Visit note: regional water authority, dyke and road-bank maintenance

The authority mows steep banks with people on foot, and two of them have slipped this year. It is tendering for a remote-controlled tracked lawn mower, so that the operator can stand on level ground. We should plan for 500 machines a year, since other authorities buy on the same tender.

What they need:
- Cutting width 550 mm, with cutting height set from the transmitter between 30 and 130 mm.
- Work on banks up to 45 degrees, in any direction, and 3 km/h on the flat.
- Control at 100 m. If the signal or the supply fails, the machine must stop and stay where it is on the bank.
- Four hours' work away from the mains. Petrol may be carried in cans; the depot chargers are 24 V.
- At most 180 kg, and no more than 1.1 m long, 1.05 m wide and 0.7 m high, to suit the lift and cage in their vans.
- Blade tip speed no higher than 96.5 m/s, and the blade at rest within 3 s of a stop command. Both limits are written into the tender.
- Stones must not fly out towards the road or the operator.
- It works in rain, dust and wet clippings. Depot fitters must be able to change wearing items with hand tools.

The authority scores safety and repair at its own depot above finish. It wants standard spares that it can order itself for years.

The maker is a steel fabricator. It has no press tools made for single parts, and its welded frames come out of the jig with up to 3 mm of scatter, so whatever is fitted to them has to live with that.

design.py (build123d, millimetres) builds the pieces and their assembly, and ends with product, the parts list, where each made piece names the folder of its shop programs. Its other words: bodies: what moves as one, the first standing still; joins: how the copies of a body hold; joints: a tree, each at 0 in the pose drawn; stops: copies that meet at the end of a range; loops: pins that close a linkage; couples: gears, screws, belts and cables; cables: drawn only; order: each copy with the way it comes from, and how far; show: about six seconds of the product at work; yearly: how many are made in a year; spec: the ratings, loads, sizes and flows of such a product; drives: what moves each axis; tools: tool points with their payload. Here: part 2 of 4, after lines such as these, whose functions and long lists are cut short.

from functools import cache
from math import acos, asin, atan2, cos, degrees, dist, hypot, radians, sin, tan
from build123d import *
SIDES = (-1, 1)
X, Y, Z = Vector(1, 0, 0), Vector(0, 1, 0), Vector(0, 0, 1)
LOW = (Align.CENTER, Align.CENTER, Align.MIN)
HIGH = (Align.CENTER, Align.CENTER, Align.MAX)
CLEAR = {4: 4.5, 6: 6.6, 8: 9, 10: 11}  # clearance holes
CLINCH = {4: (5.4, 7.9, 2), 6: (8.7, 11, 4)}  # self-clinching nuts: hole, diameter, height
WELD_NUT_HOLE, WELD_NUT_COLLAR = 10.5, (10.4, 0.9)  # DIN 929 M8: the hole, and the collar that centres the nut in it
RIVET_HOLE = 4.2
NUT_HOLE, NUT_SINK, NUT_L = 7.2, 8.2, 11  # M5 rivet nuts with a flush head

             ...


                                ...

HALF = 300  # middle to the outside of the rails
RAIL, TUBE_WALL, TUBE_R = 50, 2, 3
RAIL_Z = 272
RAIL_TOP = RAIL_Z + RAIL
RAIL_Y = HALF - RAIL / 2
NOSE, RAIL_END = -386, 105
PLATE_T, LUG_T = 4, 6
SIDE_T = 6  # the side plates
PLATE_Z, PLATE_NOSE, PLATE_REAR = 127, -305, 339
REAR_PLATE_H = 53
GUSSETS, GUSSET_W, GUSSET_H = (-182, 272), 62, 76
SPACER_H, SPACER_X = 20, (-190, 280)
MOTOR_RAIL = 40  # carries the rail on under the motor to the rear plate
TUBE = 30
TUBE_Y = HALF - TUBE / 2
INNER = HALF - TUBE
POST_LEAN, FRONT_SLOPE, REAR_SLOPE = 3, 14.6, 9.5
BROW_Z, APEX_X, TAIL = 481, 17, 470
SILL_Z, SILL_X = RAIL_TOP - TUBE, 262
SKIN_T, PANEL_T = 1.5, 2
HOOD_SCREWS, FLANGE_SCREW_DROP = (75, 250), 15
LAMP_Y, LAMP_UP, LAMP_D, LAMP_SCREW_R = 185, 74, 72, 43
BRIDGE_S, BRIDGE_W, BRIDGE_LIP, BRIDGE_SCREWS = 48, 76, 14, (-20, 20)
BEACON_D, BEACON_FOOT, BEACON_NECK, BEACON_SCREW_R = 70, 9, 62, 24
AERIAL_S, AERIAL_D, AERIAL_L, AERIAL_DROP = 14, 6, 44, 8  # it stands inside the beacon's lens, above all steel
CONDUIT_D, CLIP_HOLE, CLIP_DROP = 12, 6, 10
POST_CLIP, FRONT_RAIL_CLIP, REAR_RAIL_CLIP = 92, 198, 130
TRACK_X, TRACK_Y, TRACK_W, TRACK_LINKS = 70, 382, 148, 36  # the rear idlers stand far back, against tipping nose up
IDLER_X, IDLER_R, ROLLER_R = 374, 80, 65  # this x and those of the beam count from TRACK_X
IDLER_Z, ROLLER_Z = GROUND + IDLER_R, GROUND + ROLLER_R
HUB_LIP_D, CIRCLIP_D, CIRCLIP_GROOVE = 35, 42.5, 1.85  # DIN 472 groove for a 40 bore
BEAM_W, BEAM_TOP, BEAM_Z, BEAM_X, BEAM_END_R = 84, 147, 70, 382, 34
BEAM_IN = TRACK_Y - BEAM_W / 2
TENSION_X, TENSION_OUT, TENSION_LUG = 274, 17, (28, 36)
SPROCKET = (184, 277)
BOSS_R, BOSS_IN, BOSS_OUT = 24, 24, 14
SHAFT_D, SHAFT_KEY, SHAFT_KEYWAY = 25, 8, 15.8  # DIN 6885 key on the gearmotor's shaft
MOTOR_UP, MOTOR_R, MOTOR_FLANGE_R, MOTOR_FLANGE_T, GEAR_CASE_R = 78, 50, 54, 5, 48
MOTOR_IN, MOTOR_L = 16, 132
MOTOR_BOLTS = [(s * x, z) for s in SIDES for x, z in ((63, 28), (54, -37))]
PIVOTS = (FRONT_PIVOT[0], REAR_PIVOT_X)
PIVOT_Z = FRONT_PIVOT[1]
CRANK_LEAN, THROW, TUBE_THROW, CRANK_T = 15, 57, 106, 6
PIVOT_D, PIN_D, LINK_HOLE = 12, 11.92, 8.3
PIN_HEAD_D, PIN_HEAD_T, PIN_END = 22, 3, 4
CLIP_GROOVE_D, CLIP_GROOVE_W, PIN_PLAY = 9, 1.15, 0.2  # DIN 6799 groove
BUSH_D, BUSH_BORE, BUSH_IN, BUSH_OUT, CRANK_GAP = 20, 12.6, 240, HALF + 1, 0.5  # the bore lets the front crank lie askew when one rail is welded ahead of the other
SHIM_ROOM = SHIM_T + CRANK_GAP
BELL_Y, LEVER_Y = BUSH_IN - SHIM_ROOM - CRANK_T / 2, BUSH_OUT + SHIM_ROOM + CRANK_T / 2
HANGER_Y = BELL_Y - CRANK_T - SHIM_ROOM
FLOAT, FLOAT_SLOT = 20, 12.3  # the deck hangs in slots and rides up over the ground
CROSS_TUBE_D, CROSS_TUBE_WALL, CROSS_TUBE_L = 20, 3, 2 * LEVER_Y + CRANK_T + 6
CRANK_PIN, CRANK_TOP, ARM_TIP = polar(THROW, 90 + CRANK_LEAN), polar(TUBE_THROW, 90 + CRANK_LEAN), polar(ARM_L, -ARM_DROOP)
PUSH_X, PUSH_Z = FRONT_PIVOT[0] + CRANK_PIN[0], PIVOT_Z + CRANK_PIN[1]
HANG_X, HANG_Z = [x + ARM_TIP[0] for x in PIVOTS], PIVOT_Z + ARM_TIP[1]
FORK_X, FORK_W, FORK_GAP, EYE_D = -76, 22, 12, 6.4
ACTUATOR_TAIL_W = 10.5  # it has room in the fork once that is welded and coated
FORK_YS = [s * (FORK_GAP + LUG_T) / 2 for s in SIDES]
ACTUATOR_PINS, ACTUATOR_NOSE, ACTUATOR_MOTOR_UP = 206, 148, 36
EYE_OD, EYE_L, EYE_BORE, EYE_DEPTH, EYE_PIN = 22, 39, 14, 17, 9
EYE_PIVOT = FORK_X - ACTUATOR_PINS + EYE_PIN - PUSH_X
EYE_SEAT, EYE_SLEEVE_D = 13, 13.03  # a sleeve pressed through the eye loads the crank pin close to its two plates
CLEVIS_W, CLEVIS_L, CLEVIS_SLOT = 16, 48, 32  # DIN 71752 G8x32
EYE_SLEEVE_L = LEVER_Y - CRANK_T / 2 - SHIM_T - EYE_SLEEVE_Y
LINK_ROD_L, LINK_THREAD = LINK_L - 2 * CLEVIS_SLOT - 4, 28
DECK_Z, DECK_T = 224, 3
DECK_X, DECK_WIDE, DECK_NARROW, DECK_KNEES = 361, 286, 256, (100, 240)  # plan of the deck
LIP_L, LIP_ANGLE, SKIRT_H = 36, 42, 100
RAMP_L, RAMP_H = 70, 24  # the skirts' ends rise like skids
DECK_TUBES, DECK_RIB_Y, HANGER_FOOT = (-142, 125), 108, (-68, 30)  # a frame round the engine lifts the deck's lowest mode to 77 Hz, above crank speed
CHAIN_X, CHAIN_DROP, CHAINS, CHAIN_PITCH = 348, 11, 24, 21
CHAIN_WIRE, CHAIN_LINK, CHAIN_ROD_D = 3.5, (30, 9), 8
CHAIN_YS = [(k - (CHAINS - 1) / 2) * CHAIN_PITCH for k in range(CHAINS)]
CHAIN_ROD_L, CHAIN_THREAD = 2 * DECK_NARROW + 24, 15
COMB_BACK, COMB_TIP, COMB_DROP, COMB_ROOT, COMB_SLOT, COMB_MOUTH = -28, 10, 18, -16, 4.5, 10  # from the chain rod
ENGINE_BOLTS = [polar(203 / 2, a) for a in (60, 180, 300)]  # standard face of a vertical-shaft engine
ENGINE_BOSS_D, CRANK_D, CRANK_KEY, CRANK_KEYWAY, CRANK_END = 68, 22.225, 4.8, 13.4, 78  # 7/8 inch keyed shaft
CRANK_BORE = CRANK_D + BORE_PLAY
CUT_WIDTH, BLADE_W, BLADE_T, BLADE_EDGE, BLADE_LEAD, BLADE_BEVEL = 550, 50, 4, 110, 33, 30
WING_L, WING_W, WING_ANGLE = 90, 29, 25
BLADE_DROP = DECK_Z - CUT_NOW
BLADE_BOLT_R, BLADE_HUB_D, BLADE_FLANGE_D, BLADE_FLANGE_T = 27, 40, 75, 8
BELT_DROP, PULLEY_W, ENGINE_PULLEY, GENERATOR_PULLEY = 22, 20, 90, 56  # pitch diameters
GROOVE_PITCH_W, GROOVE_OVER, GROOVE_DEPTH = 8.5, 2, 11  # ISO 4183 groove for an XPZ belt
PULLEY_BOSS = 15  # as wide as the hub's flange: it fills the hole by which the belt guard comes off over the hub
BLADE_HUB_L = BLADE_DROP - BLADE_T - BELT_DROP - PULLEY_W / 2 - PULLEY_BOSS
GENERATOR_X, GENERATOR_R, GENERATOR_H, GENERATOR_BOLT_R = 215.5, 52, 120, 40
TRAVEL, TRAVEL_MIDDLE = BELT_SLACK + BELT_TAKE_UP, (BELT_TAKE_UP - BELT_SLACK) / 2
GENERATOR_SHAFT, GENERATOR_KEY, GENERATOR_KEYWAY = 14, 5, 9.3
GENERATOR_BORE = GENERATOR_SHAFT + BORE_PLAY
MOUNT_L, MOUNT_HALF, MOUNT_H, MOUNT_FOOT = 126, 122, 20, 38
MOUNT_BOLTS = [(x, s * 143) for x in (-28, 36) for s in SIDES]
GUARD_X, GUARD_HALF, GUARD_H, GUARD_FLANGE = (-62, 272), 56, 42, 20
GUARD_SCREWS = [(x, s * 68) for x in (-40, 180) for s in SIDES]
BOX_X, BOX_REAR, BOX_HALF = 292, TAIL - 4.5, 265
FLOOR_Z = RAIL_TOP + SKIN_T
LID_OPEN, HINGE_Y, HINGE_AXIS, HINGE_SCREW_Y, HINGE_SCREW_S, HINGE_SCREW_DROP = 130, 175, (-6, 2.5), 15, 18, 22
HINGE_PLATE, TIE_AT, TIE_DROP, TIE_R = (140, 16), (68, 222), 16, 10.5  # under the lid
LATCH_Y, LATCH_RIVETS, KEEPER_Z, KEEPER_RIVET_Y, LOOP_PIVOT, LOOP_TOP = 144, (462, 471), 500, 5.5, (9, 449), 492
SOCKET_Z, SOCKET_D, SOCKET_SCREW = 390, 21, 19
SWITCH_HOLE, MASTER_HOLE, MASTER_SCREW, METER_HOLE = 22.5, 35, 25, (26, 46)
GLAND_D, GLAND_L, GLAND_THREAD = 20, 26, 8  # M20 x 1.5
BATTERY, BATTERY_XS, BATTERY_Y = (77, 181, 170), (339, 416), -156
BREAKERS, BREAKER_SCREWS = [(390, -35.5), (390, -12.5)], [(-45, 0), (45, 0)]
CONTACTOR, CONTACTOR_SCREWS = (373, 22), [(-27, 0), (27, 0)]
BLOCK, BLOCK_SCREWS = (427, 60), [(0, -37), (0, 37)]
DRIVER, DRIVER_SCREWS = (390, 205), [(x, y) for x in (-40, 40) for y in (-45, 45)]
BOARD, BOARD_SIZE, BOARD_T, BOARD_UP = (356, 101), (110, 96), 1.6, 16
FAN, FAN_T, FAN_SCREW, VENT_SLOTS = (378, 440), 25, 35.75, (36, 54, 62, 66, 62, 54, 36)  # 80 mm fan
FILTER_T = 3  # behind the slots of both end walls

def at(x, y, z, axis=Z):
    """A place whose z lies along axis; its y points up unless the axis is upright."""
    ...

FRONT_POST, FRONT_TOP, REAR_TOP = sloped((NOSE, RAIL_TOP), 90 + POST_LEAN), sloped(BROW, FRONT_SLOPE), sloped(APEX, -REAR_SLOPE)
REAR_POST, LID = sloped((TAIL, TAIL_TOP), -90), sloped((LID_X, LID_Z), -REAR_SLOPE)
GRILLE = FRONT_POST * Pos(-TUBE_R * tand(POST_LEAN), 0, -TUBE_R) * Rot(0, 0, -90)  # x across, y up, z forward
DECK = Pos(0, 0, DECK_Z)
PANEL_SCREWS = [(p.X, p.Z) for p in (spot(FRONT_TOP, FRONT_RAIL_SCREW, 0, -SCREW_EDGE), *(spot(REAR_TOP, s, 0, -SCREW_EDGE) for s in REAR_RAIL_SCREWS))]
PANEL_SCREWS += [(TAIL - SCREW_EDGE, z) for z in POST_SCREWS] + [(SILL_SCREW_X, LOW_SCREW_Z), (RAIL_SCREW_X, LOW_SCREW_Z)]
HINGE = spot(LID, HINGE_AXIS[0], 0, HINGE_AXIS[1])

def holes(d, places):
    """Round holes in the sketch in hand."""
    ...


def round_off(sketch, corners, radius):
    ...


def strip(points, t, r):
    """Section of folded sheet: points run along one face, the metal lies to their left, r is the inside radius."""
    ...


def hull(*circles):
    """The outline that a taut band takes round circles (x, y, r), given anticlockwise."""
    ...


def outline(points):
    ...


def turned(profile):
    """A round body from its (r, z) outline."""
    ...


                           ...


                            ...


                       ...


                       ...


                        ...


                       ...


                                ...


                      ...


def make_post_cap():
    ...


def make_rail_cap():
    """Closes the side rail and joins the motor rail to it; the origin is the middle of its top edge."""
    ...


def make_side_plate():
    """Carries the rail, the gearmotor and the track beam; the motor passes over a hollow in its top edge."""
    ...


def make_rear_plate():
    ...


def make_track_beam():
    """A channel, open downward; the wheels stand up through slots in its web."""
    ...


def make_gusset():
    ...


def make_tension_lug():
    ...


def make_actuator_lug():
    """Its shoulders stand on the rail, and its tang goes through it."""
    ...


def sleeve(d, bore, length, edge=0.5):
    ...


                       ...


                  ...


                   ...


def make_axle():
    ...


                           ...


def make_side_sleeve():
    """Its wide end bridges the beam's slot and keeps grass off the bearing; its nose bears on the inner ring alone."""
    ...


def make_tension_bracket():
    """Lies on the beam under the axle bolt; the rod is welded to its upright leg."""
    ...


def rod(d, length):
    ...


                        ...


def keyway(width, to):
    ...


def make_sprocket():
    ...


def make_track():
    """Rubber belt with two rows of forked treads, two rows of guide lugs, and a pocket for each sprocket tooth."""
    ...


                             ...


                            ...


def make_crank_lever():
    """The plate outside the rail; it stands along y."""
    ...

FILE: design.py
def make_cross_tube():
    with BuildPart() as tube:
        Cylinder(CROSS_TUBE_D / 2, CROSS_TUBE_L)
        Hole(CROSS_TUBE_D / 2 - CROSS_TUBE_WALL)
    return tube.part


FRONT_GRIP, REAR_GRIP, HANGER_GRIP = LEVER_Y - BELL_Y + CRANK_T + CRANK_GAP, BUSH_OUT - BELL_Y + CRANK_T / 2, 2 * (CRANK_T + SHIM_ROOM) + CRANK_GAP
CRANK_PIN_GRIP = LEVER_Y + CRANK_T / 2 - BELL_Y + CLEVIS_W / 2 + CRANK_GAP


def pin_profile(grip):
    """(r, z) of a headed pin from its tip to its head, which bears at z = 0."""
    r, groove, head = PIN_D / 2, -grip - PIN_PLAY, PIN_HEAD_D / 2
    tip = groove - CLIP_GROOVE_W - PIN_END
    return [(r - 1, tip), (r, tip + 1), (r, groove - CLIP_GROOVE_W), (CLIP_GROOVE_D / 2, groove - CLIP_GROOVE_W), (CLIP_GROOVE_D / 2, groove), (r, groove),
            (r, 0), (head, 0), (head, PIN_HEAD_T)]


def headed_pin(grip):
    profile = pin_profile(grip)
    with BuildPart() as pin:
        with BuildSketch(Plane.XZ):
            add(outline([(0, profile[0][1]), *profile, (0, PIN_HEAD_T)]))
        revolve(axis=Axis.Z)
        chamfer(pin.edges().group_by(Axis.Z)[-1], 0.5)
    return pin.part


def make_front_pivot_pin(): return headed_pin(FRONT_GRIP)
def make_rear_pivot_pin(): return headed_pin(REAR_GRIP)
def make_hanger_pin(): return headed_pin(HANGER_GRIP)
def make_link_rod(): return rod(8, LINK_ROD_L)
def make_eye_sleeve(): return sleeve(EYE_SLEEVE_D, LINK_HOLE, EYE_SLEEVE_L)


def make_rod_eye():
    """Pinned over the actuator's rod; its far hole takes the sleeve that runs on the crank pin."""
    r = EYE_BORE / 2
    with BuildPart() as eye:
        Cylinder(EYE_OD / 2, EYE_L, align=LOW)
        chamfer(eye.edges().filter_by(GeomType.CIRCLE), 1)
        add(turned([(0, 0), (r + 0.5, 0), (r, 0.5), (r, EYE_DEPTH), (0, EYE_DEPTH + r / tand(70))]), mode=Mode.SUBTRACT)
        for z, d in ((EYE_PIN, EYE_D), (EYE_PIVOT, EYE_SEAT)):
            with Locations(at(0, 0, z, X)):
                Hole(d / 2)
    return eye.part


# ---- Deck

DECK_EDGE = [(-DECK_X, DECK_NARROW), (-DECK_KNEES[1], DECK_NARROW), (-DECK_KNEES[0], DECK_WIDE), (DECK_KNEES[0], DECK_WIDE), (DECK_KNEES[1], DECK_NARROW), (DECK_X, DECK_NARROW)]


def make_deck_top():
    bend, far = DECK_X + 3, DECK_X + 2 * LIP_L
    tip = polar(LIP_L, -LIP_ANGLE, (bend, 0))
    edge = [(-far, DECK_NARROW), *DECK_EDGE[1:-1], (far, DECK_NARROW)]
    with BuildPart() as deck:
        with BuildSketch(Plane.XZ):
            add(strip([tip, (bend, 0), (-bend, 0), (-tip[0], tip[1])], DECK_T, DECK_T))
        extrude(amount=HALF, both=True)
        with BuildSketch():
            add(outline([*((x, -y) for x, y in edge), *edge[::-1]]))
            holes(ENGINE_BOSS_D + 1, [(0, 0)])
            holes(CLEAR[8], ENGINE_BOLTS)
            holes(WELD_NUT_HOLE, [(GENERATOR_X + x, y) for x, y in MOUNT_BOLTS])
            holes(CLINCH[6][0], GUARD_SCREWS)
            with Locations((GENERATOR_X + TRAVEL_MIDDLE, 0)):
                SlotCenterToCenter(TRAVEL, 24, mode=Mode.SUBTRACT)
        extrude(amount=SKIRT_H, both=True, mode=Mode.INTERSECT)
    return deck.part


def make_deck_skirt():
    with BuildPart() as skirt:
        with BuildSketch(Plane.XY.offset(-SKIRT_H)):
            add(strip(DECK_EDGE[::-1], DECK_T, DECK_T))
        extrude(amount=SKIRT_H - DECK_T, dir=Z)
        with BuildSketch(Plane.XZ):
            for e in SIDES:
                add(outline([(e * (DECK_X - RAMP_L), -SKIRT_H), (e * DECK_X, -SKIRT_H), (e * DECK_X, RAMP_H - SKIRT_H)]))
        extrude(amount=HALF, both=True, mode=Mode.SUBTRACT)
        with Locations(*[at(s * CHAIN_X, DECK_NARROW, -CHAIN_DROP, Y) for s in SIDES]):
            Hole(CHAIN_ROD_D / 2 + 0.25, 2 * DECK_T)
    return skirt.part


def make_deck_hanger():
    """The pin lies at the top of its slot; the foot takes the end of a deck tube."""
    high, r, (front, rear) = HANG_Z - DECK_Z, 15, HANGER_FOOT
    shoulder = TUBE - high
    with BuildPart() as hanger:
        with BuildSketch() as face:
            with BuildLine():
                Polyline((-r, 0), (-r, shoulder), (front, shoulder), (front, -high), (rear, -high), (r, 0))
                ThreePointArc((r, 0), (0, r), (-r, 0))
            make_face()
            round_off(face, [(-r, shoulder)], 8)
            with Locations((0, -FLOAT / 2)):
                SlotCenterToCenter(FLOAT, FLOAT_SLOT, rotation=90, mode=Mode.SUBTRACT)
        extrude(amount=CRANK_T / 2, both=True)
    return hanger.part


def make_deck_rib():
    """Stands on edge between the deck tubes; its notch lets water off the deck."""
    with BuildPart() as rib:
        with BuildSketch():
            Rectangle(DECK_TUBES[1] - DECK_TUBES[0] - TUBE, TUBE, align=(Align.MIN, Align.MIN))
            holes(12, [(TUBE, 0)])
        extrude(amount=PLATE_T / 2, both=True)
    return rib.part


def make_chain_comb():
    """An angle under the deck. With the deck upside down each chain stands in its gap for the rod; the gaps are open, so that the chains swing."""
    half = [(COMB_ROOT, COMB_SLOT / 2), (COMB_TIP - 4, COMB_SLOT / 2), (COMB_TIP, COMB_MOUTH / 2)]
    gap = outline([*((x, -y) for x, y in half), *half[::-1]])
    with BuildPart() as comb:
        with BuildSketch(Plane.XZ):
            add(strip([(COMB_BACK, -DECK_T), (COMB_BACK, -COMB_DROP), (COMB_TIP, -COMB_DROP)], PANEL_T, PANEL_T))
        extrude(amount=DECK_NARROW - DECK_T - 1, both=True)
        with BuildSketch():
            with Locations(*[(0, y) for y in CHAIN_YS]):
                add(gap)
        extrude(amount=-COMB_DROP, mode=Mode.SUBTRACT)
    return comb.part


def make_chain_rod(): return rod(CHAIN_ROD_D, CHAIN_ROD_L)


def make_generator_mount():
    """A saddle; the slots in its feet tension the belt."""
    left = [(-MOUNT_HALF - MOUNT_FOOT, 0), (DECK_T - MOUNT_HALF, 0), (DECK_T - MOUNT_HALF, MOUNT_H - DECK_T)]
    with BuildPart() as mount:
        with BuildSketch(Plane.YZ):
            add(strip([*left, *((-y, z) for y, z in left[::-1])], DECK_T, DECK_T))
        extrude(amount=MOUNT_L / 2, both=True)
        with BuildSketch():
            Circle(20.25)
            with PolarLocations(GENERATOR_BOLT_R, 4, 45):
                Circle(CLEAR[6] / 2)
            with Locations(*[(x - TRAVEL_MIDDLE, y) for x, y in MOUNT_BOLTS]):
                SlotCenterToCenter(TRAVEL, CLEAR[8])
        extrude(amount=MOUNT_H, mode=Mode.SUBTRACT)
    return mount.part


def make_belt_guard():
    (x0, x1), gap = GUARD_X, 3 * SKIN_T
    left = [(-GUARD_HALF - GUARD_FLANGE, -SKIN_T), (-GUARD_HALF, -SKIN_T), (-GUARD_HALF, -GUARD_H)]
    with BuildPart() as guard:
        with BuildSketch(Plane.YZ.offset(x0 + gap)):
            add(strip([*left, *((-y, z) for y, z in left[::-1])], SKIN_T, SKIN_T))
        extrude(amount=x1 - x0 - 2 * gap)
        with BuildSketch(Plane.XZ):
            add(strip([(x0, -1), (x0, -GUARD_H), (x1, -GUARD_H), (x1, -1)], SKIN_T, SKIN_T))
        extrude(amount=GUARD_HALF - gap, both=True)
        with Locations(*GUARD_SCREWS):
            Hole(CLEAR[6] / 2)
        Hole(BLADE_FLANGE_D / 2 + 2)
    return guard.part


def groove_half(pitch_d, r):
    """Half the width of a V-groove at radius r."""
    return GROOVE_PITCH_W / 2 + (r - pitch_d / 2) * tand(17 if pitch_d <= 80 else 19)


def pulley(pitch_d, bore, key, key_to, boss=0):
    top = pitch_d / 2 + GROOVE_OVER
    root = top - GROOVE_DEPTH
    with BuildPart() as part:
        Cylinder(top, PULLEY_W)
        if boss:
            Cylinder(BLADE_FLANGE_D / 2, PULLEY_W / 2 + boss, align=LOW)
        Hole(bore / 2)
        ends = part.edges().filter_by(GeomType.CIRCLE).group_by(Axis.Z)
        chamfer([*ends[0], *ends[-1]], 0.5)
        add(turned([(r, s * groove_half(pitch_d, r)) for r, s in ((root, -1), (top + 1, -1), (top + 1, 1), (root, 1))]), mode=Mode.SUBTRACT)
        add(keyway(key, key_to), mode=Mode.SUBTRACT)
    return part.part


def make_engine_pulley(): return pulley(ENGINE_PULLEY, CRANK_BORE, CRANK_KEY, CRANK_KEYWAY, PULLEY_BOSS)
def make_generator_pulley(): return pulley(GENERATOR_PULLEY, GENERATOR_BORE, GENERATOR_KEY, GENERATOR_KEYWAY)


def make_blade_hub():
    with BuildPart() as hub:
        Cylinder(BLADE_FLANGE_D / 2, BLADE_FLANGE_T, align=LOW)
        Cylinder(BLADE_HUB_D / 2, BLADE_HUB_L, align=LOW)
        fillet(hub.edges().filter_by(GeomType.CIRCLE).filter_by(lambda e: abs(e.radius - BLADE_HUB_D / 2) < 0.01).sort_by(Axis.Z)[0], 3)
        Hole(CRANK_BORE / 2)
        ends = hub.edges().filter_by(GeomType.CIRCLE).group_by(Axis.Z)
        chamfer([*ends[0], *ends[-1]], 0.5)
        with Locations((0, -BLADE_BOLT_R), (0, BLADE_BOLT_R)):
            Hole(4)
        add(keyway(CRANK_KEY, CRANK_KEYWAY), mode=Mode.SUBTRACT)
    return hub.part


BLADE_TIP = round(((CUT_WIDTH / 2) ** 2 - BLADE_LEAD ** 2) ** 0.5, 1)


def blade_blank():
    """A bar along y with a lifting wing behind each cutting edge; it turns clockwise as seen from above."""
    root = BLADE_W / 2 + 5
    end = [(BLADE_W / 2, BLADE_TIP - BLADE_EDGE - 25), (BLADE_LEAD, BLADE_TIP - BLADE_EDGE), (BLADE_LEAD, BLADE_TIP), (-BLADE_W / 2, BLADE_TIP)]
    with BuildPart() as blade:
        with BuildSketch():
            add(outline([*end, *((-x, -y) for x, y in end)]))
        extrude(amount=BLADE_T)
        with BuildPart(mode=Mode.PRIVATE) as wing:
            with BuildSketch(Plane.XZ.offset(WING_L + 5 - BLADE_TIP)):
                add(strip([polar(WING_W, 180 - WING_ANGLE, (-root, 0)), (-root, 0), (0, 0)], BLADE_T, 3 * BLADE_T))
            extrude(amount=WING_L, dir=Y)
        with PolarLocations(0, 2):
            add(wing.part)
        Hole(5)
        with Locations((0, -BLADE_BOLT_R), (0, BLADE_BOLT_R)):
            Hole(CLEAR[8] / 2)
    return blade.part


def make_blade():
    run = (BLADE_T + 1) / tand(BLADE_BEVEL)
    with BuildPart() as bevel:
        with BuildSketch(Plane.XZ):
            add(outline([(BLADE_LEAD, 0.3), (BLADE_LEAD, BLADE_T + 1.3), (BLADE_LEAD - run, BLADE_T + 1.3)]))
        extrude(amount=CUT_WIDTH, dir=Y)
    with BuildPart() as blade:
        add(blade_blank())
        with PolarLocations(0, 2):
            add(bevel.part, mode=Mode.SUBTRACT)
    return blade.part


# ---- Bought units

def make_gear_case():
    """Flange, gear housing and output boss of a gearmotor; z = 0 bears on the side plate."""
    with BuildPart() as case:
        with BuildSketch():
            add(hull(*[(x, z, 10) for x, z in sorted(MOTOR_BOLTS, key=lambda p: atan2(p[1], p[0]))]))
            Circle(GEAR_CASE_R + 3)
            with Locations((0, MOTOR_UP)):
                Circle(MOTOR_FLANGE_R)
            holes(CLEAR[8], MOTOR_BOLTS)
        extrude(amount=MOTOR_FLANGE_T)
        with Locations((0, MOTOR_UP)):  # the motor's front shield
            Cylinder(GEAR_CASE_R, MOTOR_IN, align=HIGH)
        with BuildSketch():
            add(hull((0, 0, 43), (0, 62, 24)))
        extrude(amount=32)
        fillet(case.edges().group_by(Axis.Z)[-1], 6)
        Cylinder(22, 42, align=LOW)
        with Locations((0, 0, 10)):
            Cylinder(15.05, 40, align=LOW, mode=Mode.SUBTRACT)
    return case.part


def make_motor_can():
    with BuildPart() as can:
        Cylinder(MOTOR_R, MOTOR_L, align=HIGH)
        with Locations((0, 0, 14 - MOTOR_L)):
            Cylinder(MOTOR_R + 2, 14, align=HIGH)
        chamfer(can.edges().group_by(Axis.Z)[0], 4)
        with Locations(at(0, MOTOR_R - 4, 30 - MOTOR_L, Y)):  # cable gland
            Cylinder(9, 18, align=LOW)
    return can.part


SHAFT_TIP = TRACK_Y + BOSS_OUT - 1 - HALF
SHAFT_COLLAR = TRACK_Y - BOSS_IN - HALF


def key_seat(width, length, bottom, high=None):
    """The pocket of a parallel key in a shaft along z."""
    with BuildPart() as seat:
        with BuildSketch(Plane.YZ.offset(bottom)):
            SlotOverall(length, width, rotation=90)
        extrude(amount=high or width)
    return seat.part


SHAFT_KEY_AT, CRANK_KEY_AT, GENERATOR_KEY_AT = (32, 8.5, (SHAFT_TIP + SHAFT_COLLAR) / 2), (56, 8.4, -44), (16, 4, -BELT_DROP)  # length, seat, middle


def make_drive_key(): return key_seat(SHAFT_KEY, *SHAFT_KEY_AT[:2], high=7)
def make_crankshaft_key(): return key_seat(CRANK_KEY, *CRANK_KEY_AT[:2])
def make_generator_key(): return key_seat(GENERATOR_KEY, *GENERATOR_KEY_AT[:2])


def keyed_shaft(collar_d, root, shoulder, d, tip, key, key_z, thread, depth):
    way = 1 if tip > root else -1
    with BuildPart() as shaft:
        add(turned([(0, root), (collar_d / 2, root), (collar_d / 2, shoulder), (d / 2, shoulder), (d / 2, tip - way * 0.8), (d / 2 - 0.8, tip),
                    (thread / 2, tip), (thread / 2, tip - way * depth), (0, tip - way * depth)]))
        with Locations((0, 0, key_z)):
            add(key, mode=Mode.SUBTRACT)
    return shaft.part


def make_motor_shaft(): return keyed_shaft(30, 10.1, SHAFT_COLLAR, SHAFT_D, SHAFT_TIP, make_drive_key(), SHAFT_KEY_AT[2], 8, 22)
def make_crankshaft(): return keyed_shaft(28, 39.9, PULLEY_W / 2 - BELT_DROP, CRANK_D, -CRANK_END, make_crankshaft_key(), CRANK_KEY_AT[2], 9.525, 28)
def make_generator_shaft(): return keyed_shaft(18, 49.9, PULLEY_W / 2 - BELT_DROP, GENERATOR_SHAFT, 1 - PULLEY_W / 2 - BELT_DROP, make_generator_key(), GENERATOR_KEY_AT[2], 6, 17)


def make_actuator_case():
    """The tail pin is the origin; the rod leaves toward -x."""
    up = ACTUATOR_MOTOR_UP
    with BuildPart() as case:
        with BuildSketch(Plane.YZ.offset(-12)):  # gear housing
            with Locations((0, up / 2 - 1)):
                SlotCenterToCenter(up - 2, 40, rotation=90)
        extrude(amount=-26)
        fillet(case.edges().group_by(Axis.X)[-1], 2)
        with BuildSketch(Plane.YZ.offset(-20)):  # seam of its cover
            with Locations((0, up / 2 - 1)):
                SlotCenterToCenter(up - 2, 42, rotation=90)
                SlotCenterToCenter(up - 2, 38.6, rotation=90, mode=Mode.SUBTRACT)
        extrude(amount=-0.8, mode=Mode.SUBTRACT)
        with BuildSketch(Plane.YZ.offset(-38)):  # ribbed tube
            RectangleRounded(32, 32, 8)
            with GridLocations(32, 12, 2, 2):
                Circle(2, mode=Mode.SUBTRACT)
        extrude(amount=38 - ACTUATOR_NOSE)
        for x, length in ((-38, 18), (7 - ACTUATOR_NOSE, 7)):  # clamp and wiper cap
            with BuildSketch(Plane.YZ.offset(x)):
                RectangleRounded(36, 36, 8)
            extrude(amount=-length)
        for r, length in ((4.2, 22), (2, ACTUATOR_NOSE - 40)):  # tie rods and their bosses
            with BuildSketch(Plane.YZ.offset(-34)):
                with GridLocations(29, 29, 2, 2):
                    Circle(r)
            extrude(amount=-length - 2)
        with Locations(at(-38, 0, up, -X)):  # motor, with the seams of its can
            add(turned([(0, 0), (17.8, 0), (17.8, 0.8), (18.5, 0.8), (18.5, 84), (17.8, 84), (17.8, 84.8), (18.5, 84.8), (18.5, 90), (17.5, 91), (10, 91), (6, 98), (0, 98)]))
        with Locations(at(-12, 0, up + 2, X)):  # cable gland
            add(turned([(0, 0), (6, 0), (6, 4), (4.5, 4), (4.5, 7), (6, 7), (6, 12), (4, 15), (0, 15)]))
        with BuildSketch(Plane.XZ):  # tail
            with Locations((-6, 0)):
                SlotCenterToCenter(12, 17)
            holes(EYE_D, [(0, 0)])
        extrude(amount=ACTUATOR_TAIL_W / 2, both=True)
        with Locations(at(-44, 0, 0, -X)):
            Cylinder(9.05, ACTUATOR_NOSE, align=LOW, mode=Mode.SUBTRACT)
    return case.part


def make_actuator_rod():
    shoulder = ACTUATOR_PINS - EYE_PIN
    tip = shoulder + EYE_DEPTH - 1
    with BuildPart() as ram:
        with Locations(at(0, 0, 0, -X)):
            add(turned([(0, 92), (9, 92), (9, shoulder), (EYE_BORE / 2 - 0.05, shoulder), (EYE_BORE / 2 - 0.05, tip - 0.5), (EYE_BORE / 2 - 0.55, tip), (0, tip)]))
        with Locations(at(-ACTUATOR_PINS, 0, 0, Y)):
            Hole(EYE_D / 2)
    return ram.part


def make_clevis():
    """The pin is the origin; the shank points to +x."""
    with BuildPart() as clevis:
        with BuildSketch(Plane.XZ) as side:
            with Locations((-10, 0)):
                Rectangle(CLEVIS_SLOT + 15, CLEVIS_W, align=(Align.MIN, Align.CENTER))
            fillet(side.vertices().group_by(Axis.X)[0], 5)
            holes(8.05, [(0, 0)])
        extrude(amount=CLEVIS_W / 2, both=True)
        with Locations(at(CLEVIS_SLOT, 0, 0, X)):
            Cylinder(7, CLEVIS_L - CLEVIS_SLOT, align=LOW)
            Cylinder(4, CLEVIS_L - CLEVIS_SLOT, align=LOW, mode=Mode.SUBTRACT)
            Box(8, 20, 50, align=HIGH, mode=Mode.SUBTRACT)
    return clevis.part


def grooved_pin(grip):
    g = -grip - 0.1
    return turned([(0, 2.5), (6, 2.5), (6, 0), (4, 0), (4, g), (3, g), (3, g - 0.75), (4, g - 0.75), (4, g - 2.5), (3.5, g - 3), (0, g - 3)])


def make_clevis_pin(): return grooved_pin(CLEVIS_W)
def make_crank_pin(): return grooved_pin(CRANK_PIN_GRIP)


def make_chain():
    """Three long links; the origin is the rod that the first hangs on."""
    long, wide = CHAIN_LINK
    with BuildPart() as link:
        with BuildSketch(Plane.XZ, mode=Mode.PRIVATE) as path:
            SlotOverall(long + CHAIN_WIRE, wide + CHAIN_WIRE, rotation=90)
        with BuildSketch(Plane.XY):
            with Locations(((wide + CHAIN_WIRE) / 2, 0)):
                RegularPolygon(CHAIN_WIRE / 2, 8)
        sweep(path=path.sketch.faces()[0].outer_wire())
    with BuildPart() as chain:
        with Locations(*[Location((0, 0, CHAIN_ROD_D / 2 - long / 2 - k * (long + 0.4)), (0, 0, 90 * k)) for k in range(3)]):
            add(link.part)
    return chain.part


def make_v_belt():
    with BuildPart() as belt:
        band = lambda out: hull((0, 0, ENGINE_PULLEY / 2 + out), (GENERATOR_X, 0, GENERATOR_PULLEY / 2 + out))
        with BuildSketch(Plane.XZ):
            add(outline([(-r, s * groove_half(ENGINE_PULLEY, r)) for r, s in ((ENGINE_PULLEY / 2 + d, s) for d, s in ((-6, -1), (2, -1), (2, 1), (-6, 1)))]))
        sweep(path=band(0).faces()[0].outer_wire())
    return belt.part


COWL_Z, STARTER, BRAKE_SOLENOID, COWL_GRILLE = 135, (62, 108), (86, 62), (92, 25)
GRILLE_SEATS = [Plane((-48, s * 86, 244), x_dir=(1, s * 0.33, 0.05), z_dir=(-0.208, s * 0.5, 0.86)) for s in SIDES]


def make_engine_block():
    # crankcase
    with BuildPart() as block:
        add(turned([(0, -9), (ENGINE_BOSS_D / 2, -9), (ENGINE_BOSS_D / 2, 0), (62, 0), (66, 10), (96, 14), (100, 52), (105, 52), (105, 62), (98, 62), (94, COWL_Z), (0, COWL_Z)]))
        with Locations(*ENGINE_BOLTS):
            Cylinder(13, 55, align=LOW)
            Cylinder(4, 24, align=LOW, mode=Mode.SUBTRACT)
        with Locations(at(-80, 0, 82, -X)):  # finned cylinder, head and rocker cover
            Cylinder(40, 120, align=LOW)
        with BuildSketch(*[Plane.YZ.offset(-118 - 9 * k) for k in range(9)]):
            with Locations((0, 82)):
                RectangleRounded(104, 98, 14)
        extrude(amount=3)
        for x, size, length in ((-195, 108, 30), (-225, 84, 5), (-230, 68, 18)):
            with BuildSketch(Plane.YZ.offset(x)):
                with Locations((0, 80)):
                    RectangleRounded(size, size, 14)
            extrude(amount=-length)
        fillet(block.edges().group_by(Axis.X)[0], 6)
        with Locations((*STARTER, 58)):  # starter motor
            Cylinder(30, 70, align=LOW)
        with Locations((*BRAKE_SOLENOID, 80)):  # holds the flywheel brake off
            Cylinder(15, 50, align=LOW)
        with Locations(at(-25, 92, 70, (0, 0.6, 0.8))):  # oil filler neck
            Cylinder(11, 100, align=LOW)
        with Locations((0, 0, 40)):
            Cylinder(14.05, 60, align=HIGH, mode=Mode.SUBTRACT)
    return block.part


def make_dipstick():
    with BuildPart() as cap:
        Cylinder(17, 18, align=LOW)
        Box(32, 7, 32, align=LOW)
        fillet(cap.edges().group_by(Axis.Z)[-1].filter_by(Axis.Y), 8)
    return cap.part


def cowl_section(z, nose, tail, half):
    right = [(0.72 * tail, 0.72 * half), (0, half), (0.5 * nose, 0.8 * half), (0.9 * nose, 0.4 * half)]
    with BuildSketch(Plane.XY.offset(z)) as section:
        with BuildLine():
            Spline((tail, 0), *right, (nose, 0), *((x, -y) for x, y in right[::-1]), periodic=True)
        make_face()
    return section.sketch


def make_engine_cowl():
    """Fan cover, tank, filler cap and air filter."""
    rows = [(COWL_Z, -150, 112, 108), (162, -178, 120, 118), (192, -200, 128, 130), (218, -213, 132, 138),
            (236, -186, 128, 130), (254, -122, 114, 108), (266, -56, 86, 74)]  # z, nose, tail, half width
    z, nose, tail, half = rows[3]
    with BuildPart() as cowl:
        loft([cowl_section(*row) for row in rows])
        extrude(cowl_section(z - 2, nose - 2.5, tail + 2.5, half + 2.5), 4, dir=Z)  # rim of the top cover
        with BuildSketch(*GRILLE_SEATS):
            Ellipse(*COWL_GRILLE)
        extrude(amount=30, mode=Mode.SUBTRACT)
        with Locations((12, 0, 260)):
            Cylinder(42, 9, align=LOW)
        with BuildSketch(Plane.XY.offset(COWL_Z + 9)):  # tank
            with Locations((108, 0)):
                RectangleRounded(104, 230, 35)
        extrude(amount=80)
        with Locations((122, -72, 220)):  # filler
            add(turned([(0, 0), (22, 0), (22, 34), (29, 34), (29, 56), (25, 60), (0, 60)]))
        with BuildSketch(Plane.XY.offset(66)):  # air filter
            with Locations((-158, -118)):
                RectangleRounded(96, 112, 14)
        extrude(amount=100)
    return cowl.part


def make_cowl_grille():
    a, b = COWL_GRILLE
    cells = [(10 * i + 5 * (j % 2), 8.7 * j) for i in range(-9, 9) for j in range(-2, 3)]
    with BuildPart() as grille:
        with BuildSketch():
            Ellipse(a - 0.3, b - 0.3)
            with Locations(*[(x, y) for x, y in cells if hypot(x / (a - 9), y / (b - 5.8)) < 1]):
                RegularPolygon(4.4, 6, rotation=30, mode=Mode.SUBTRACT)
        extrude(amount=4)
    return grille.part


def make_silencer():
    with BuildPart() as silencer:
        with Locations((-162, 112, 82)):
            Box(110, 100, 96)
        fillet(silencer.edges(), 14)
        with Locations(at(-208, 54, 82, Y)):
            Cylinder(9, 20, align=LOW)
        with Locations(*[(-162, 162, 58 + 12 * k) for k in range(5)]):
            Box(70, 8, 5, mode=Mode.SUBTRACT)
        with Locations(at(-217, 125, 70, X)):
            Hole(10, 25)
    return silencer.part


def make_generator():
    with BuildPart() as generator:
        r, h = GENERATOR_R, GENERATOR_H
        add(turned([(0, -DECK_T), (20, -DECK_T), (20, 0), (r, 0), (r, 20), (r - 2, 20), (r - 2, h - 22), (r, h - 22), (r, h - 5), (r - 5, h), (0, h)]))
        with Locations((0, 0, h)):
            with PolarLocations(36, 10):
                Box(14, 7, 10, mode=Mode.SUBTRACT)
            Cylinder(10, 12, align=LOW)
        with PolarLocations(GENERATOR_BOLT_R, 4, 45):
            Cylinder(3, 14, align=LOW, mode=Mode.SUBTRACT)
        with Locations((0, 0, 50 - MOUNT_H)):
            Cylinder(9.05, 40, align=HIGH, mode=Mode.SUBTRACT)
    return generator.part


def make_lamp():
    """z = 0 bears on the back of the front plate."""
    with BuildPart() as lamp:
        add(turned([(0, -2), (38, -2), (38, 0), (48, 0), (48, -10), (38, -10), (33, -26), (14, -32), (0, -32)]))
        with PolarLocations(LAMP_SCREW_R, 3, 90):
            Hole(2, 10)
        with Locations((0, 0, -32)):
            with PolarLocations(26, 12):
                Box(22, 3, 20, align=LOW)
    return lamp.part


def make_lamp_lens(): return turned([(0, 6), (22, 5), (LAMP_D / 2, 3), (LAMP_D / 2, 0), (38, 0), (38, -2), (0, -2)])


def make_beacon_base():
    with BuildPart() as base:
        Cylinder(BEACON_D / 2 + 1, BEACON_FOOT, align=LOW)
        Cylinder(BEACON_NECK / 2, BEACON_FOOT + 6, align=LOW)
        with Locations((0, -BEACON_SCREW_R), (0, BEACON_SCREW_R)):
            Hole(2, 10)
        with Locations((AERIAL_S, 0)):
            Hole(AERIAL_D / 2 + 0.1)
    return base.part


def make_aerial():
    return turned([(0, 0), (AERIAL_D / 2, 0), (AERIAL_D / 2, AERIAL_L - 1), (AERIAL_D / 2 - 1, AERIAL_L), (0, AERIAL_L)])


def make_beacon_lens():
    r = BEACON_D / 2
    with BuildPart() as lens:
        add(turned([(0, 31), (r - 8, 27), (BEACON_NECK / 2, 7), (BEACON_NECK / 2, 0), (r, 0), (r, 10), (r - 2, 10), (r - 3, 27), (r - 6, 30), (12, 34), (0, 34)]))
        with PolarLocations(r, 24):
            Box(2, 3, 7, align=LOW, mode=Mode.SUBTRACT)
    return lens.part


def barbed_stem():
    r = CLIP_HOLE / 2 - 0.15
    return turned([(0, 0), (r, 0), (r, TUBE_WALL), (r + 0.6, TUBE_WALL), (r - 0.8, 7), (0, 7)])


def make_conduit_clip():
    """A ring on a barbed stem; the conduit runs along x."""
    with BuildPart() as clip:
        with Locations(at(0, 0, -CLIP_DROP, X)):
            Cylinder(CONDUIT_D / 2 + 3, 9)
        Cylinder(6, 3, align=HIGH)
        add(barbed_stem())
        with Locations(at(0, 0, -CLIP_DROP, X)):
            Hole(CONDUIT_D / 2 + 0.5)
    return clip.part


def make_harness_tee():
    """A sealed three-way connector on the same stem as the clips."""
    with BuildPart() as tee:
        with Locations(at(0, 0, -CLIP_DROP, X)):
            Cylinder(CONDUIT_D / 2 + 2, 24)
        Cylinder(6, CLIP_DROP + 12, align=HIGH)
        add(barbed_stem())
    return tee.part


def make_gland():
    with BuildPart() as gland:
        add(hexagon(24, 5))
        Cylinder(GLAND_D / 2, GLAND_THREAD, align=HIGH)
        Cylinder(GLAND_D / 2, GLAND_L - 6, align=LOW)
        with Locations((0, 0, 10)):
            add(hexagon(24, GLAND_L - 16))
        with Locations((0, 0, GLAND_L - 6)):
            Cone(11.5, 8.5, 6, align=LOW)
        Hole(CONDUIT_D / 2 + 0.5)
    return gland.part


def make_gland_nut():
    with BuildPart() as nut:
        add(hexagon(26, 5))
        Hole(GLAND_D / 2)
    return nut.part


def make_tie_mount():
    """An adhesive pad with the tie that holds the lid's leads; they run along x."""
    with BuildPart() as mount:
        Box(20, 20, 3, align=HIGH)
        with Locations(at(0, 0, SKIN_T - TIE_DROP, X)):
            Cylinder(TIE_R + 1.5, 5)
            Hole(TIE_R)
    return mount.part

def unit_on_feet(size, screws, foot=12):
    """A housing on the floor of the box, with a 3 mm foot under each screw."""
    with BuildPart() as unit:
        Box(*size, align=LOW)
        fillet(unit.edges().filter_by(Axis.Z), 2)
        with BuildSketch():
            RectangleRounded(*(2 * max(p[k] for p in screws) + foot for k in (0, 1)), 3)
            holes(CLEAR[4], screws)
        extrude(amount=3)
    return unit.part


def circuit_breaker(width):
    with BuildPart() as breaker:
        add(unit_on_feet((76, width, 46), BREAKER_SCREWS))
        Box(44, width, 66, align=LOW)
        with Locations((6, 0, 66)):
            Box(8, 12, 9, align=LOW)
    return breaker.part


def make_main_breaker(): return circuit_breaker(27)
def make_breaker(): return circuit_breaker(18)


def make_contactor():
    with BuildPart() as contactor:
        add(unit_on_feet((42, 44, 44), CONTACTOR_SCREWS))
        with Locations((0, -13, 44), (0, 13, 44)):
            Cylinder(5, 10, align=LOW)
    return contactor.part


def make_terminal_block():
    with BuildPart() as block:
        add(unit_on_feet((28, 62, 28), BLOCK_SCREWS))
        with Locations((0, 0, 28)):
            Box(28, 2, 8, align=LOW)
    return block.part


def make_motor_driver():
    with BuildPart() as driver:
        add(unit_on_feet((116, 76, 42), DRIVER_SCREWS))
        with Locations((0, 0, 42)):
            with GridLocations(1, 8, 1, 8):
                Box(64, 4, 16, mode=Mode.SUBTRACT)
    return driver.part


def make_battery():
    with BuildPart() as battery:
        Box(*BATTERY, align=LOW)
        fillet(battery.edges().filter_by(Axis.Z), 4)
        with Locations(*[(0, s * 72, BATTERY[2]) for s in SIDES]):
            Cylinder(7, 4, align=LOW)
    return battery.part


def make_receiver():
    with BuildPart() as receiver:
        Box(30, 46, 14, align=LOW)
        fillet(receiver.edges().filter_by(Axis.Z), 3)
    return receiver.part


def make_fan():
    with BuildPart() as fan:
        with BuildSketch():
            RectangleRounded(80, 80, 4)
            Circle(38, mode=Mode.SUBTRACT)
            Circle(16)
            with PolarLocations(27, 7):
                Rectangle(28, 4, rotation=25)
            holes(4.4, [(x * FAN_SCREW, y * FAN_SCREW) for x in SIDES for y in SIDES])
        extrude(amount=FAN_T)
    return fan.part


def make_vent_filter():
    with BuildPart() as mat:
        with BuildSketch():
            RectangleRounded(80, 80, 4)
            holes(4.4, [(x * FAN_SCREW, y * FAN_SCREW) for x in SIDES for y in SIDES])
        extrude(amount=FILTER_T)
        with Locations((0, 0, 1)):  # the mesh lies at the back of its frame
            Cylinder(38, FILTER_T, align=LOW, mode=Mode.SUBTRACT)
    return mat.part


def make_stop_button():
    return turned([(0, -42), (9.5, -42), (9.5, -14), (11, -14), (11, 0), (19, 0), (19, 3), (14, 4), (14, 11), (20, 12), (20, 19), (16, 22), (0, 23)])


def make_selector():
    with BuildPart() as selector:
        add(turned([(0, -38), (9.5, -38), (9.5, -14), (11, -14), (11, 0), (14.5, 0), (14.5, 8), (11, 10), (0, 10)]))
        Box(14, 22, 21, align=LOW)
    return selector.part


def make_switch_nut():
    with BuildPart() as nut:
        with BuildSketch():
            RegularPolygon(15, 8)
            holes(22, [(0, 0)])
        extrude(amount=5)
    return nut.part


def make_master_switch():
    """With its key, and the weather cap that lies over the lid's edge on its strap."""
    with BuildPart() as switch:
        add(turned([(0, -34), (17, -34), (17, 0), (19, 0), (19, 14), (15, 22), (0, 22)]))
        with BuildSketch():
            SlotCenterToCenter(2 * MASTER_SCREW, 16, rotation=90)
            holes(CLEAR[4], [(0, s * MASTER_SCREW) for s in SIDES])
        extrude(amount=3)
        Box(30, 9, 34, align=LOW)
        with Locations((26, 0, 10)):
            Box(24, 8, 3)
        with Locations((40, 0, 2)):
            add(turned([(0, 0), (16, 0), (16, 8), (12, 13), (11, 25), (0, 25)]))
    return switch.part


def make_meter():
    w, l = METER_HOLE[0] - 0.2, METER_HOLE[1] - 0.2
    with BuildPart() as meter:
        Box(w + 4, l + 4, 2.5, align=LOW)
        Box(w, l, 18, align=HIGH)
        with BuildSketch(Plane.YZ):  # snap barbs
            add(outline([(-l / 2 - 0.6, -SKIN_T), (-l / 2, -7), (l / 2, -7), (l / 2 + 0.6, -SKIN_T)]))
        extrude(amount=4, both=True)
    return meter.part


def make_charge_socket():
    with BuildPart() as socket:
        with BuildSketch():
            for s in SIDES:
                add(hull((0, 0, 14), (s * SOCKET_SCREW, 0, 6)))
            holes(CLEAR[4], [(s * SOCKET_SCREW, 0) for s in SIDES])
        extrude(amount=3)
        add(turned([(0, -20), (10, -20), (10, 0), (12, 0), (12, 12), (13, 12), (13, 17), (0, 17)]))
        with Locations((0, 14, 10)):
            Box(18, 6, 20)
    return socket.part


def make_hinge_leaf():
    """The fixed half, on the front wall; the origin is the hinge's axis."""
    wall = BOX_X - HINGE.X
    with BuildPart() as leaf:
        with Locations((wall - 1.25, 0, -5)):
            Box(2.5, 46, HINGE_SCREW_DROP + 1, align=HIGH)
        for s in SIDES:
            with Locations(at(0, s * 17, 0, Y)):
                Cylinder(3.8, 12)
            with Locations((wall - 1.25, s * 17, 0)):
                Box(2.5, 12, 6, align=HIGH)
        with Locations(at(0, 0, 0, Y)):
            Cylinder(1.5, 30)
        with Locations(*[at(wall, s * HINGE_SCREW_Y, -HINGE_SCREW_DROP, X) for s in SIDES]):
            Hole(CLEAR[4] / 2)
    return leaf.part


def make_hinge_flap():
    """The moving half, on the lid; its finger meets the fixed leaf when the lid stands open."""
    wall, (s0, z0) = BOX_X - HINGE.X - 2.5, HINGE_AXIS
    with BuildPart() as flap:
        with Locations((-s0, 0, -z0)):
            Box(HINGE_SCREW_S + 7, 46, 2.5, align=(Align.MIN, Align.CENTER, Align.MIN))
            with Locations(*[(HINGE_SCREW_S, s * HINGE_SCREW_Y, 0) for s in SIDES]):
                Hole(CLEAR[4] / 2)
        with BuildSketch(Plane.XZ):
            Circle(3.8)
            add(outline([(0, -z0), (-s0 + 1, -z0), (-s0 + 1, 2.5 - z0), (0, 2.5 - z0)]))
            add(outline([(wall - 3, -2), (wall - 3, -9), (wall, -9), (wall, -2)]), rotation=REAR_SLOPE - LID_OPEN)
            holes(3.1, [(0, 0)])
        extrude(amount=10.8, both=True)
    return flap.part


def make_latch():
    """Base and lever of a toggle latch; the origin lies on the wall behind the loop's pivot."""
    out, z0 = LOOP_PIVOT
    with BuildPart() as latch:
        with Locations((0, 4, 0)):
            Box(20, 48, SKIN_T, align=LOW)
        with BuildSketch():
            add(outline([(-10, 7), (-10, -14), (-5, -27), (5, -27), (10, -14), (10, 7)]))
        extrude(amount=out + 4)
        with Locations(*[(0, z - z0) for z in LATCH_RIVETS]):
            Hole(RIVET_HOLE / 2)
        with Locations(at(0, 0, out, X)):
            Hole(1.55)
    return latch.part


LOOP_BAR = (LOOP_TOP - LOOP_PIVOT[1], TAIL + SKIN_T + 1.5 - BOX_REAR - LOOP_PIVOT[0])  # up and out from the pivot
LOOP_L = hypot(*LOOP_BAR)
LOOP_LEAN = degrees(atan2(-LOOP_BAR[1], LOOP_BAR[0]))


def make_latch_loop():
    with BuildPart() as loop:
        with BuildSketch(mode=Mode.PRIVATE) as path:
            with Locations((0, LOOP_L / 2)):
                RectangleRounded(27, LOOP_L, 3)
        with BuildSketch(Plane.YZ):
            Circle(1.5)
        sweep(path=path.sketch.faces()[0].outer_wire())
    return loop.part


def make_latch_keeper():
    ledge = LOOP_TOP - 1.55 - KEEPER_Z
    with BuildPart() as keeper:
        with BuildSketch():
            with Locations((0, ledge - 2)):
                RectangleRounded(20, 19, 3, align=(Align.CENTER, Align.MIN))
            holes(RIVET_HOLE, [(s * KEEPER_RIVET_Y, 0) for s in SIDES])
        extrude(amount=SKIN_T)
        with Locations((0, ledge - 1, 0)):
            Box(13, 2, 7, align=LOW)
    return keeper.part


# ---- Standard parts

HEXAGON = {6: (10, 4, 5.2, 7), 8: (13, 5.3, 6.8, 9.2), 9.525: (14.3, 6, 0, 0), 10: (16, 6.4, 8.4, 0)}  # across flats; height of head, nut and lock nut


def hexagon(flats, high):
    with BuildPart() as head:
        with BuildSketch():
            RegularPolygon(flats / 2, 6, major_radius=False)
        extrude(amount=high)
        edge = 0.062 * flats
        add(turned([(0, 0), (flats / 2, 0), (0.58 * flats, edge), (0.58 * flats, high - edge), (flats / 2, high), (0, high)]), mode=Mode.INTERSECT)
    return head.part


def shank(d, length):
    return turned([(0, 0), (0, -length), (d / 2 - 0.6, -length), (d / 2, 0.6 - length), (d / 2, 0)])


@cache
def make_hex_bolt(d, length):
    with BuildPart() as bolt:
        add(hexagon(*HEXAGON[d][:2]))
        add(shank(d, length))
    return bolt.part


@cache
def make_nut(d, kind="plain"):
    flats, _, high, lock = HEXAGON[d]
    with BuildPart() as nut:
        add(hexagon(flats, d / 2 if kind == "thin" else high))
        if kind == "lock":
            add(turned([(0, high), (0.47 * flats, high), (0.4 * flats, lock), (0, lock)]))
        Hole(d / 2)
    return nut.part


@cache
def make_socket_screw(d, length, head_d, head_h, domed=True):
    with BuildPart() as screw:
        with BuildSketch(Plane.XZ):
            with BuildLine():
                crown, rim = ((0.2 * head_d, head_h), (head_d / 2, 0.15 * head_h)) if domed else ((0.45 * head_d, head_h), (head_d / 2, 0.9 * head_h))
                Polyline(crown, (0, head_h), (0, 0), (head_d / 2, 0), rim)
                RadiusArc(crown, rim, 0.55 * head_d)
            make_face()
        revolve(axis=Axis.Z)
        add(shank(d, length))
        with BuildSketch(Plane.XY.offset(head_h)):
            RegularPolygon(0.3 * d if domed else 0.4 * d, 6, major_radius=False)
        extrude(amount=-0.55 * head_h, mode=Mode.SUBTRACT)
    return screw.part


@cache
def make_pan_screw(d, length, head_d, head_h):
    tip = [(d / 2 - 0.35, -length), (d / 2, 0.35 - length)]
    with BuildPart() as screw:
        add(turned([(0, -length), *tip, (d / 2, 0), (head_d / 2, 0), (head_d / 2, 0.55 * head_h), (0.3 * head_d, head_h), (0, head_h)]))
        with Locations((0, 0, head_h)):
            with PolarLocations(0, 2, 0, 180):
                Box(d, 0.2 * d, head_h, mode=Mode.SUBTRACT)
    return screw.part


@cache
def make_ring(bore, d, high):
    """Washers, bearing rings and standoffs."""
    with BuildPart() as ring:
        Cylinder(d / 2, high, align=LOW)
        Hole(bore / 2)
    return ring.part


@cache
def make_e_clip(groove, d, t):
    with BuildPart() as clip:
        with BuildSketch():
            Circle(d / 2)
            holes(groove, [(0, 0)])
            add(outline([(0, -0.42 * groove), (d, -0.6 * groove), (d, 0.6 * groove), (0, 0.42 * groove)]), mode=Mode.SUBTRACT)
        extrude(amount=t)
    return clip.part


def make_circlip():
    """The lugs for the pliers stand 5.8 in from the groove's floor."""
    r, gap = CIRCLIP_D / 2, 11
    eyes = [polar(r - 3, s * 26) for s in SIDES]
    with BuildPart() as clip:
        with BuildSketch():
            Circle(r)
            holes(35.5, [(0, 0)])
            with Locations(*eyes):
                Circle(2.8)
            holes(2.5, eyes)
            Rectangle(CIRCLIP_D, gap, align=(Align.MIN, Align.CENTER), mode=Mode.SUBTRACT)
        extrude(amount=CIRCLIP_GROOVE - 0.1)
    return clip.part


def make_rivet():
    g = -2 * SKIN_T
    return turned([(0, 2.4), (2.2, 1.8), (3.5, 0), (2, 0), (2, g), (3.5, g), (2.2, g - 1.8), (0, g - 2.4)])


@cache
def make_clinch_nut(d):
    hole, body, high = CLINCH[d]
    return turned([(d / 2, -0.9), (hole / 2, -0.9), (hole / 2, 0), (body / 2, 0), (body / 2, high), (d / 2, high)])


def make_weld_nut():
    d, high = WELD_NUT_COLLAR
    with BuildPart() as nut:
        add(hexagon(14, 6.5))
        Cylinder(d / 2, high, align=HIGH)
        Hole(4)
    return nut.part


def make_rivet_nut():
    """As set: its head lies flush at z = 0, and its collar is upset behind the wall."""
    r, wall = 3.5, -TUBE_WALL
    return turned([(2.75, 0), (NUT_SINK / 2, 0), (r, r - NUT_SINK / 2), (r, wall), (r + 1.2, wall), (r + 1.2, wall - 1.4), (r, wall - 1.4), (r, -NUT_L),
                   (2.5, -NUT_L), (2.5, -4), (2.75, -4)])


def make_tube_plug():
    r = CROSS_TUBE_D / 2 - CROSS_TUBE_WALL
    return turned([(0, 2), (CROSS_TUBE_D / 2 - 2, 2), (CROSS_TUBE_D / 2, 0), (r + 0.3, 0), (r + 0.3, -9), (r - 1, -12), (0, -12)])


def make_clamp_stud(): return shank(6, 190)


# ---- Places; copy 1 of a pair is on the left

def upright(x, y, z):
    """For plates that are drawn as seen from the left."""
    return at(x, y, z, -Y)


WHEELS = [(x, s, z) for s in SIDES for x, z in ((-IDLER_X, IDLER_Z), (0, ROLLER_Z), (IDLER_X, IDLER_Z))]
AXLES = [at(TRACK_X + x, s * TRACK_Y, z, s * Y) for x, s, z in WHEELS]
ENDS = [(e, s) for s in SIDES for e in SIDES]
FLANGES = [(e, s * (TRACK_Y + k * BEAM_W / 2), s * k) for k in (1, -1) for e, s in ENDS]  # end, face of the beam, its way out; the outer four come first
TENSIONERS = [Location(Plane((TRACK_X + e * IDLER_X, y, IDLER_Z), x_dir=-e * X, z_dir=out * Y)) for e, y, out in FLANGES]
AXLE_ENDS = [p * at(0, 0, k * (BEAM_W / 2 + LUG_T * (x != 0)), k * Z) for p, (x, _, _) in zip(AXLES, WHEELS) for k in SIDES]
TENSION_NUTS = [at(TRACK_X + e * TENSION_X + k * LUG_T / 2, y + out * TENSION_OUT, IDLER_Z, k * X) for e, y, out in FLANGES for k in SIDES]
MOTORS = [at(SPROCKET[0], s * HALF, SPROCKET[1], s * Y) for s in SIDES]
SPROCKETS = [p * Pos(0, 0, TRACK_Y - HALF) for p in MOTORS]
ACTUATORS = [Pos(FORK_X, s * RAIL_Y, PUSH_Z) for s in SIDES]
CLEVISES = [Pos(x + CRANK_PIN[0], s * BELL_Y, PUSH_Z) * Rot(0, 0, 180 * k) for s in SIDES for k, x in enumerate(PIVOTS)]
FRONT_PINS = [at(PIVOTS[0], s * (LEVER_Y + CRANK_T / 2 + CRANK_GAP), PIVOT_Z, s * Y) for s in SIDES]
REAR_PINS = [at(PIVOTS[1], s * BUSH_OUT, PIVOT_Z, s * Y) for s in SIDES]
HANGER_PINS = [at(x, s * (HANGER_Y - CRANK_T / 2 - CRANK_GAP), HANG_Z, -s * Y) for s in SIDES for x in HANG_X]
SHIMS = [*(at(PIVOTS[0], s * y, PIVOT_Z, s * k * Y) for s in SIDES for y, k in ((BUSH_IN, -1), (BUSH_OUT, 1))), *(at(PIVOTS[1], s * BUSH_IN, PIVOT_Z, -s * Y) for s in SIDES),
         *(at(x, s * y, HANG_Z, s * Y) for y in (HANGER_Y + (CRANK_T + CRANK_GAP) / 2, BELL_Y + (CRANK_T + CRANK_GAP) / 2) for s in SIDES for x in HANG_X)]
CLEVIS_PINS = [at(PIVOTS[1] + CRANK_PIN[0], s * (BELL_Y + CLEVIS_W / 2), PUSH_Z, s * Y) for s in SIDES]
CRANK_PINS = [at(PUSH_X, s * (LEVER_Y + CRANK_T / 2), PUSH_Z, s * Y) for s in SIDES]
GENERATOR = DECK * Pos(GENERATOR_X, 0, 0)
BLADE = DECK * Pos(0, 0, -BLADE_DROP)
BRIDGE = REAR_TOP * Pos(BRIDGE_S, 0, 0)
LATCHES = [at(BOX_REAR, s * LATCH_Y, LOOP_PIVOT[1], X) for s in SIDES]
KEEPERS = [at(TAIL, s * LATCH_Y, KEEPER_Z, X) for s in SIDES]
CLIPS = [place * Pos(x, s * TUBE_Y, -TUBE) for s in SIDES for place, x in ((REAR_TOP, REAR_RAIL_CLIP), (FRONT_POST, POST_CLIP))]
TEES = [FRONT_TOP * Pos(FRONT_RAIL_CLIP, s * TUBE_Y, -TUBE) for s in SIDES]
LAMPS = [GRILLE * Pos(-s * LAMP_Y, LAMP_UP, -SKIN_T) for s in SIDES]
HOOD_SEATS = [FRONT_TOP * at(x, s * INNER, -FLANGE_SCREW_DROP, -s * Y) for s in SIDES for x in HOOD_SCREWS]
BRIDGE_SEATS = [BRIDGE * at(x, s * INNER, -FLANGE_SCREW_DROP, -s * Y) for s in SIDES for x in BRIDGE_SCREWS]
PANEL_SEATS = [at(x, s * HALF, z, s * Y) for s in SIDES for x, z in PANEL_SCREWS]
HINGE_PLATES = [*(at(BOX_X + SKIN_T, s * HINGE_Y, HINGE.Z - HINGE_SCREW_DROP, X) for s in SIDES),
                *(LID * at(HINGE_SCREW_S, s * HINGE_Y, -SKIN_T, -Z) * Rot(0, 0, 90) for s in SIDES)]
CLAMP_Z = FLOOR_Z + BATTERY[2]
BOARD_Z = RAIL_TOP + BOARD_UP
FAN_FACE = BOX_HALF - SKIN_T - FILTER_T - FAN_T

if __name__ == "__main__":
    side_plate, beam, spacer, gusset, post, bar = make_side_plate(), make_track_beam(), make_beam_spacer(), make_gusset(), make_front_post(), make_cross_bar()
    cap, tension_lug, fork_lug, bush = make_post_cap(), make_tension_lug(), make_actuator_lug(), make_pivot_bush()
    idler, roller, axle, middle_sleeve, side_sleeve = make_idler(), make_roller(), make_axle(), make_bearing_sleeve(), make_side_sleeve()
    bracket, tension_rod, sprocket, track, circlip = make_tension_bracket(), make_tension_rod(), make_sprocket(), make_track(), make_circlip()
    gear_case, can, motor_shaft, drive_key = make_gear_case(), make_motor_can(), make_motor_shaft(), make_drive_key()
    front_bell, rear_bell, lever, link_rod, clevis, clevis_pin = make_front_bell_crank(), make_rear_bell_crank(), make_crank_lever(), make_link_rod(), make_clevis(), make_clevis_pin()
    front_pin, rear_pin, hanger_pin, case, ram, eye = make_front_pivot_pin(), make_rear_pivot_pin(), make_hanger_pin(), make_actuator_case(), make_actuator_rod(), make_rod_eye()
    skirt, hanger, comb, chain_rod, chain = make_deck_skirt(), make_deck_hanger(), make_chain_comb(), make_chain_rod(), make_chain()
    lamp, clip, gland, battery, stud, switch_nut = make_lamp(), make_conduit_clip(), make_gland(), make_battery(), make_clamp_stud(), make_switch_nut()
    leaf, flap, latch, loop, keeper, rivet = make_hinge_leaf(), make_hinge_flap(), make_latch(), make_latch_loop(), make_latch_keeper(), make_rivet()
    button_5, button_4, box_screw = make_socket_screw(5, 12, 9.5, 2.75), make_socket_screw(4, 10, 7.6, 2.2), make_socket_screw(4, 8, 7.6, 2.2)
    wide_washer, washer_8, pin_clip = make_ring(10.5, 28, 4), make_ring(8.4, 16, 1.6), make_e_clip(CLIP_GROOVE_D, 18.5, 1.1)
    rivet_nut, small_clip, cover_screw, vent_filter = make_rivet_nut(), make_e_clip(6, 12, 0.7), make_socket_screw(5, 16, 9.5, 2.75), make_vent_filter()
    on_tube = lambda place, s: place * Pos(0, s * TUBE_Y, -TUBE / 2)
    assembly = Compound(children=[
        Pos(NOSE, -RAIL_Y, RAIL_Z + RAIL / 2) * make_left_side_rail(),  # Left side rail-1
        Pos(NOSE, RAIL_Y, RAIL_Z + RAIL / 2) * make_right_side_rail(),  # Right side rail-1
        Location((NOSE + RAIL / 2, 0, RAIL_Z + RAIL / 2), (0, 0, 90)) * make_front_rail(),  # Front rail-1
        *[upright(0, s * (HALF - SIDE_T / 2), 0) * side_plate for s in SIDES],  # Side plate
        *[at(RAIL_END, s * (RAIL_Y - SIDE_T / 2), RAIL_TOP, X) * make_rail_cap() for s in SIDES],  # Rail cap
        *[Pos(0, s * (HALF - SIDE_T - MOTOR_RAIL / 2), SILL_Z - MOTOR_RAIL / 2) * make_motor_rail() for s in SIDES],  # Motor rail
        at(PLATE_REAR - PLATE_T, 0, SILL_Z - REAR_PLATE_H / 2, X) * make_rear_plate(),  # Rear plate-1
        *[Pos(0, s * (HALF + BEAM_IN) / 2, BEAM_TOP - SPACER_H / 2) * spacer for s in SIDES],  # Beam spacer
        *[Pos(TRACK_X, s * TRACK_Y, 0) * beam for s in SIDES],  # Track beam
        *[at(x, s * HALF, BEAM_TOP, s * X) * gusset for s in SIDES for x in GUSSETS],  # Gusset
        *[at(TRACK_X + e * TENSION_X, y, IDLER_Z, out * X) * tension_lug for e, y, out in FLANGES],  # Tension lug
        *[upright(FORK_X, s * RAIL_Y + y, PUSH_Z) * fork_lug for s in SIDES for y in FORK_YS],  # Actuator lug
        *[at(x, s * BUSH_IN, PIVOT_Z, s * Y) * bush for s in SIDES for x in PIVOTS],  # Pivot bush
        *[on_tube(FRONT_POST, s) * post for s in SIDES],  # Front post
        on_tube(FRONT_TOP, -1) * make_left_front_top_rail(),  # Left front top rail-1
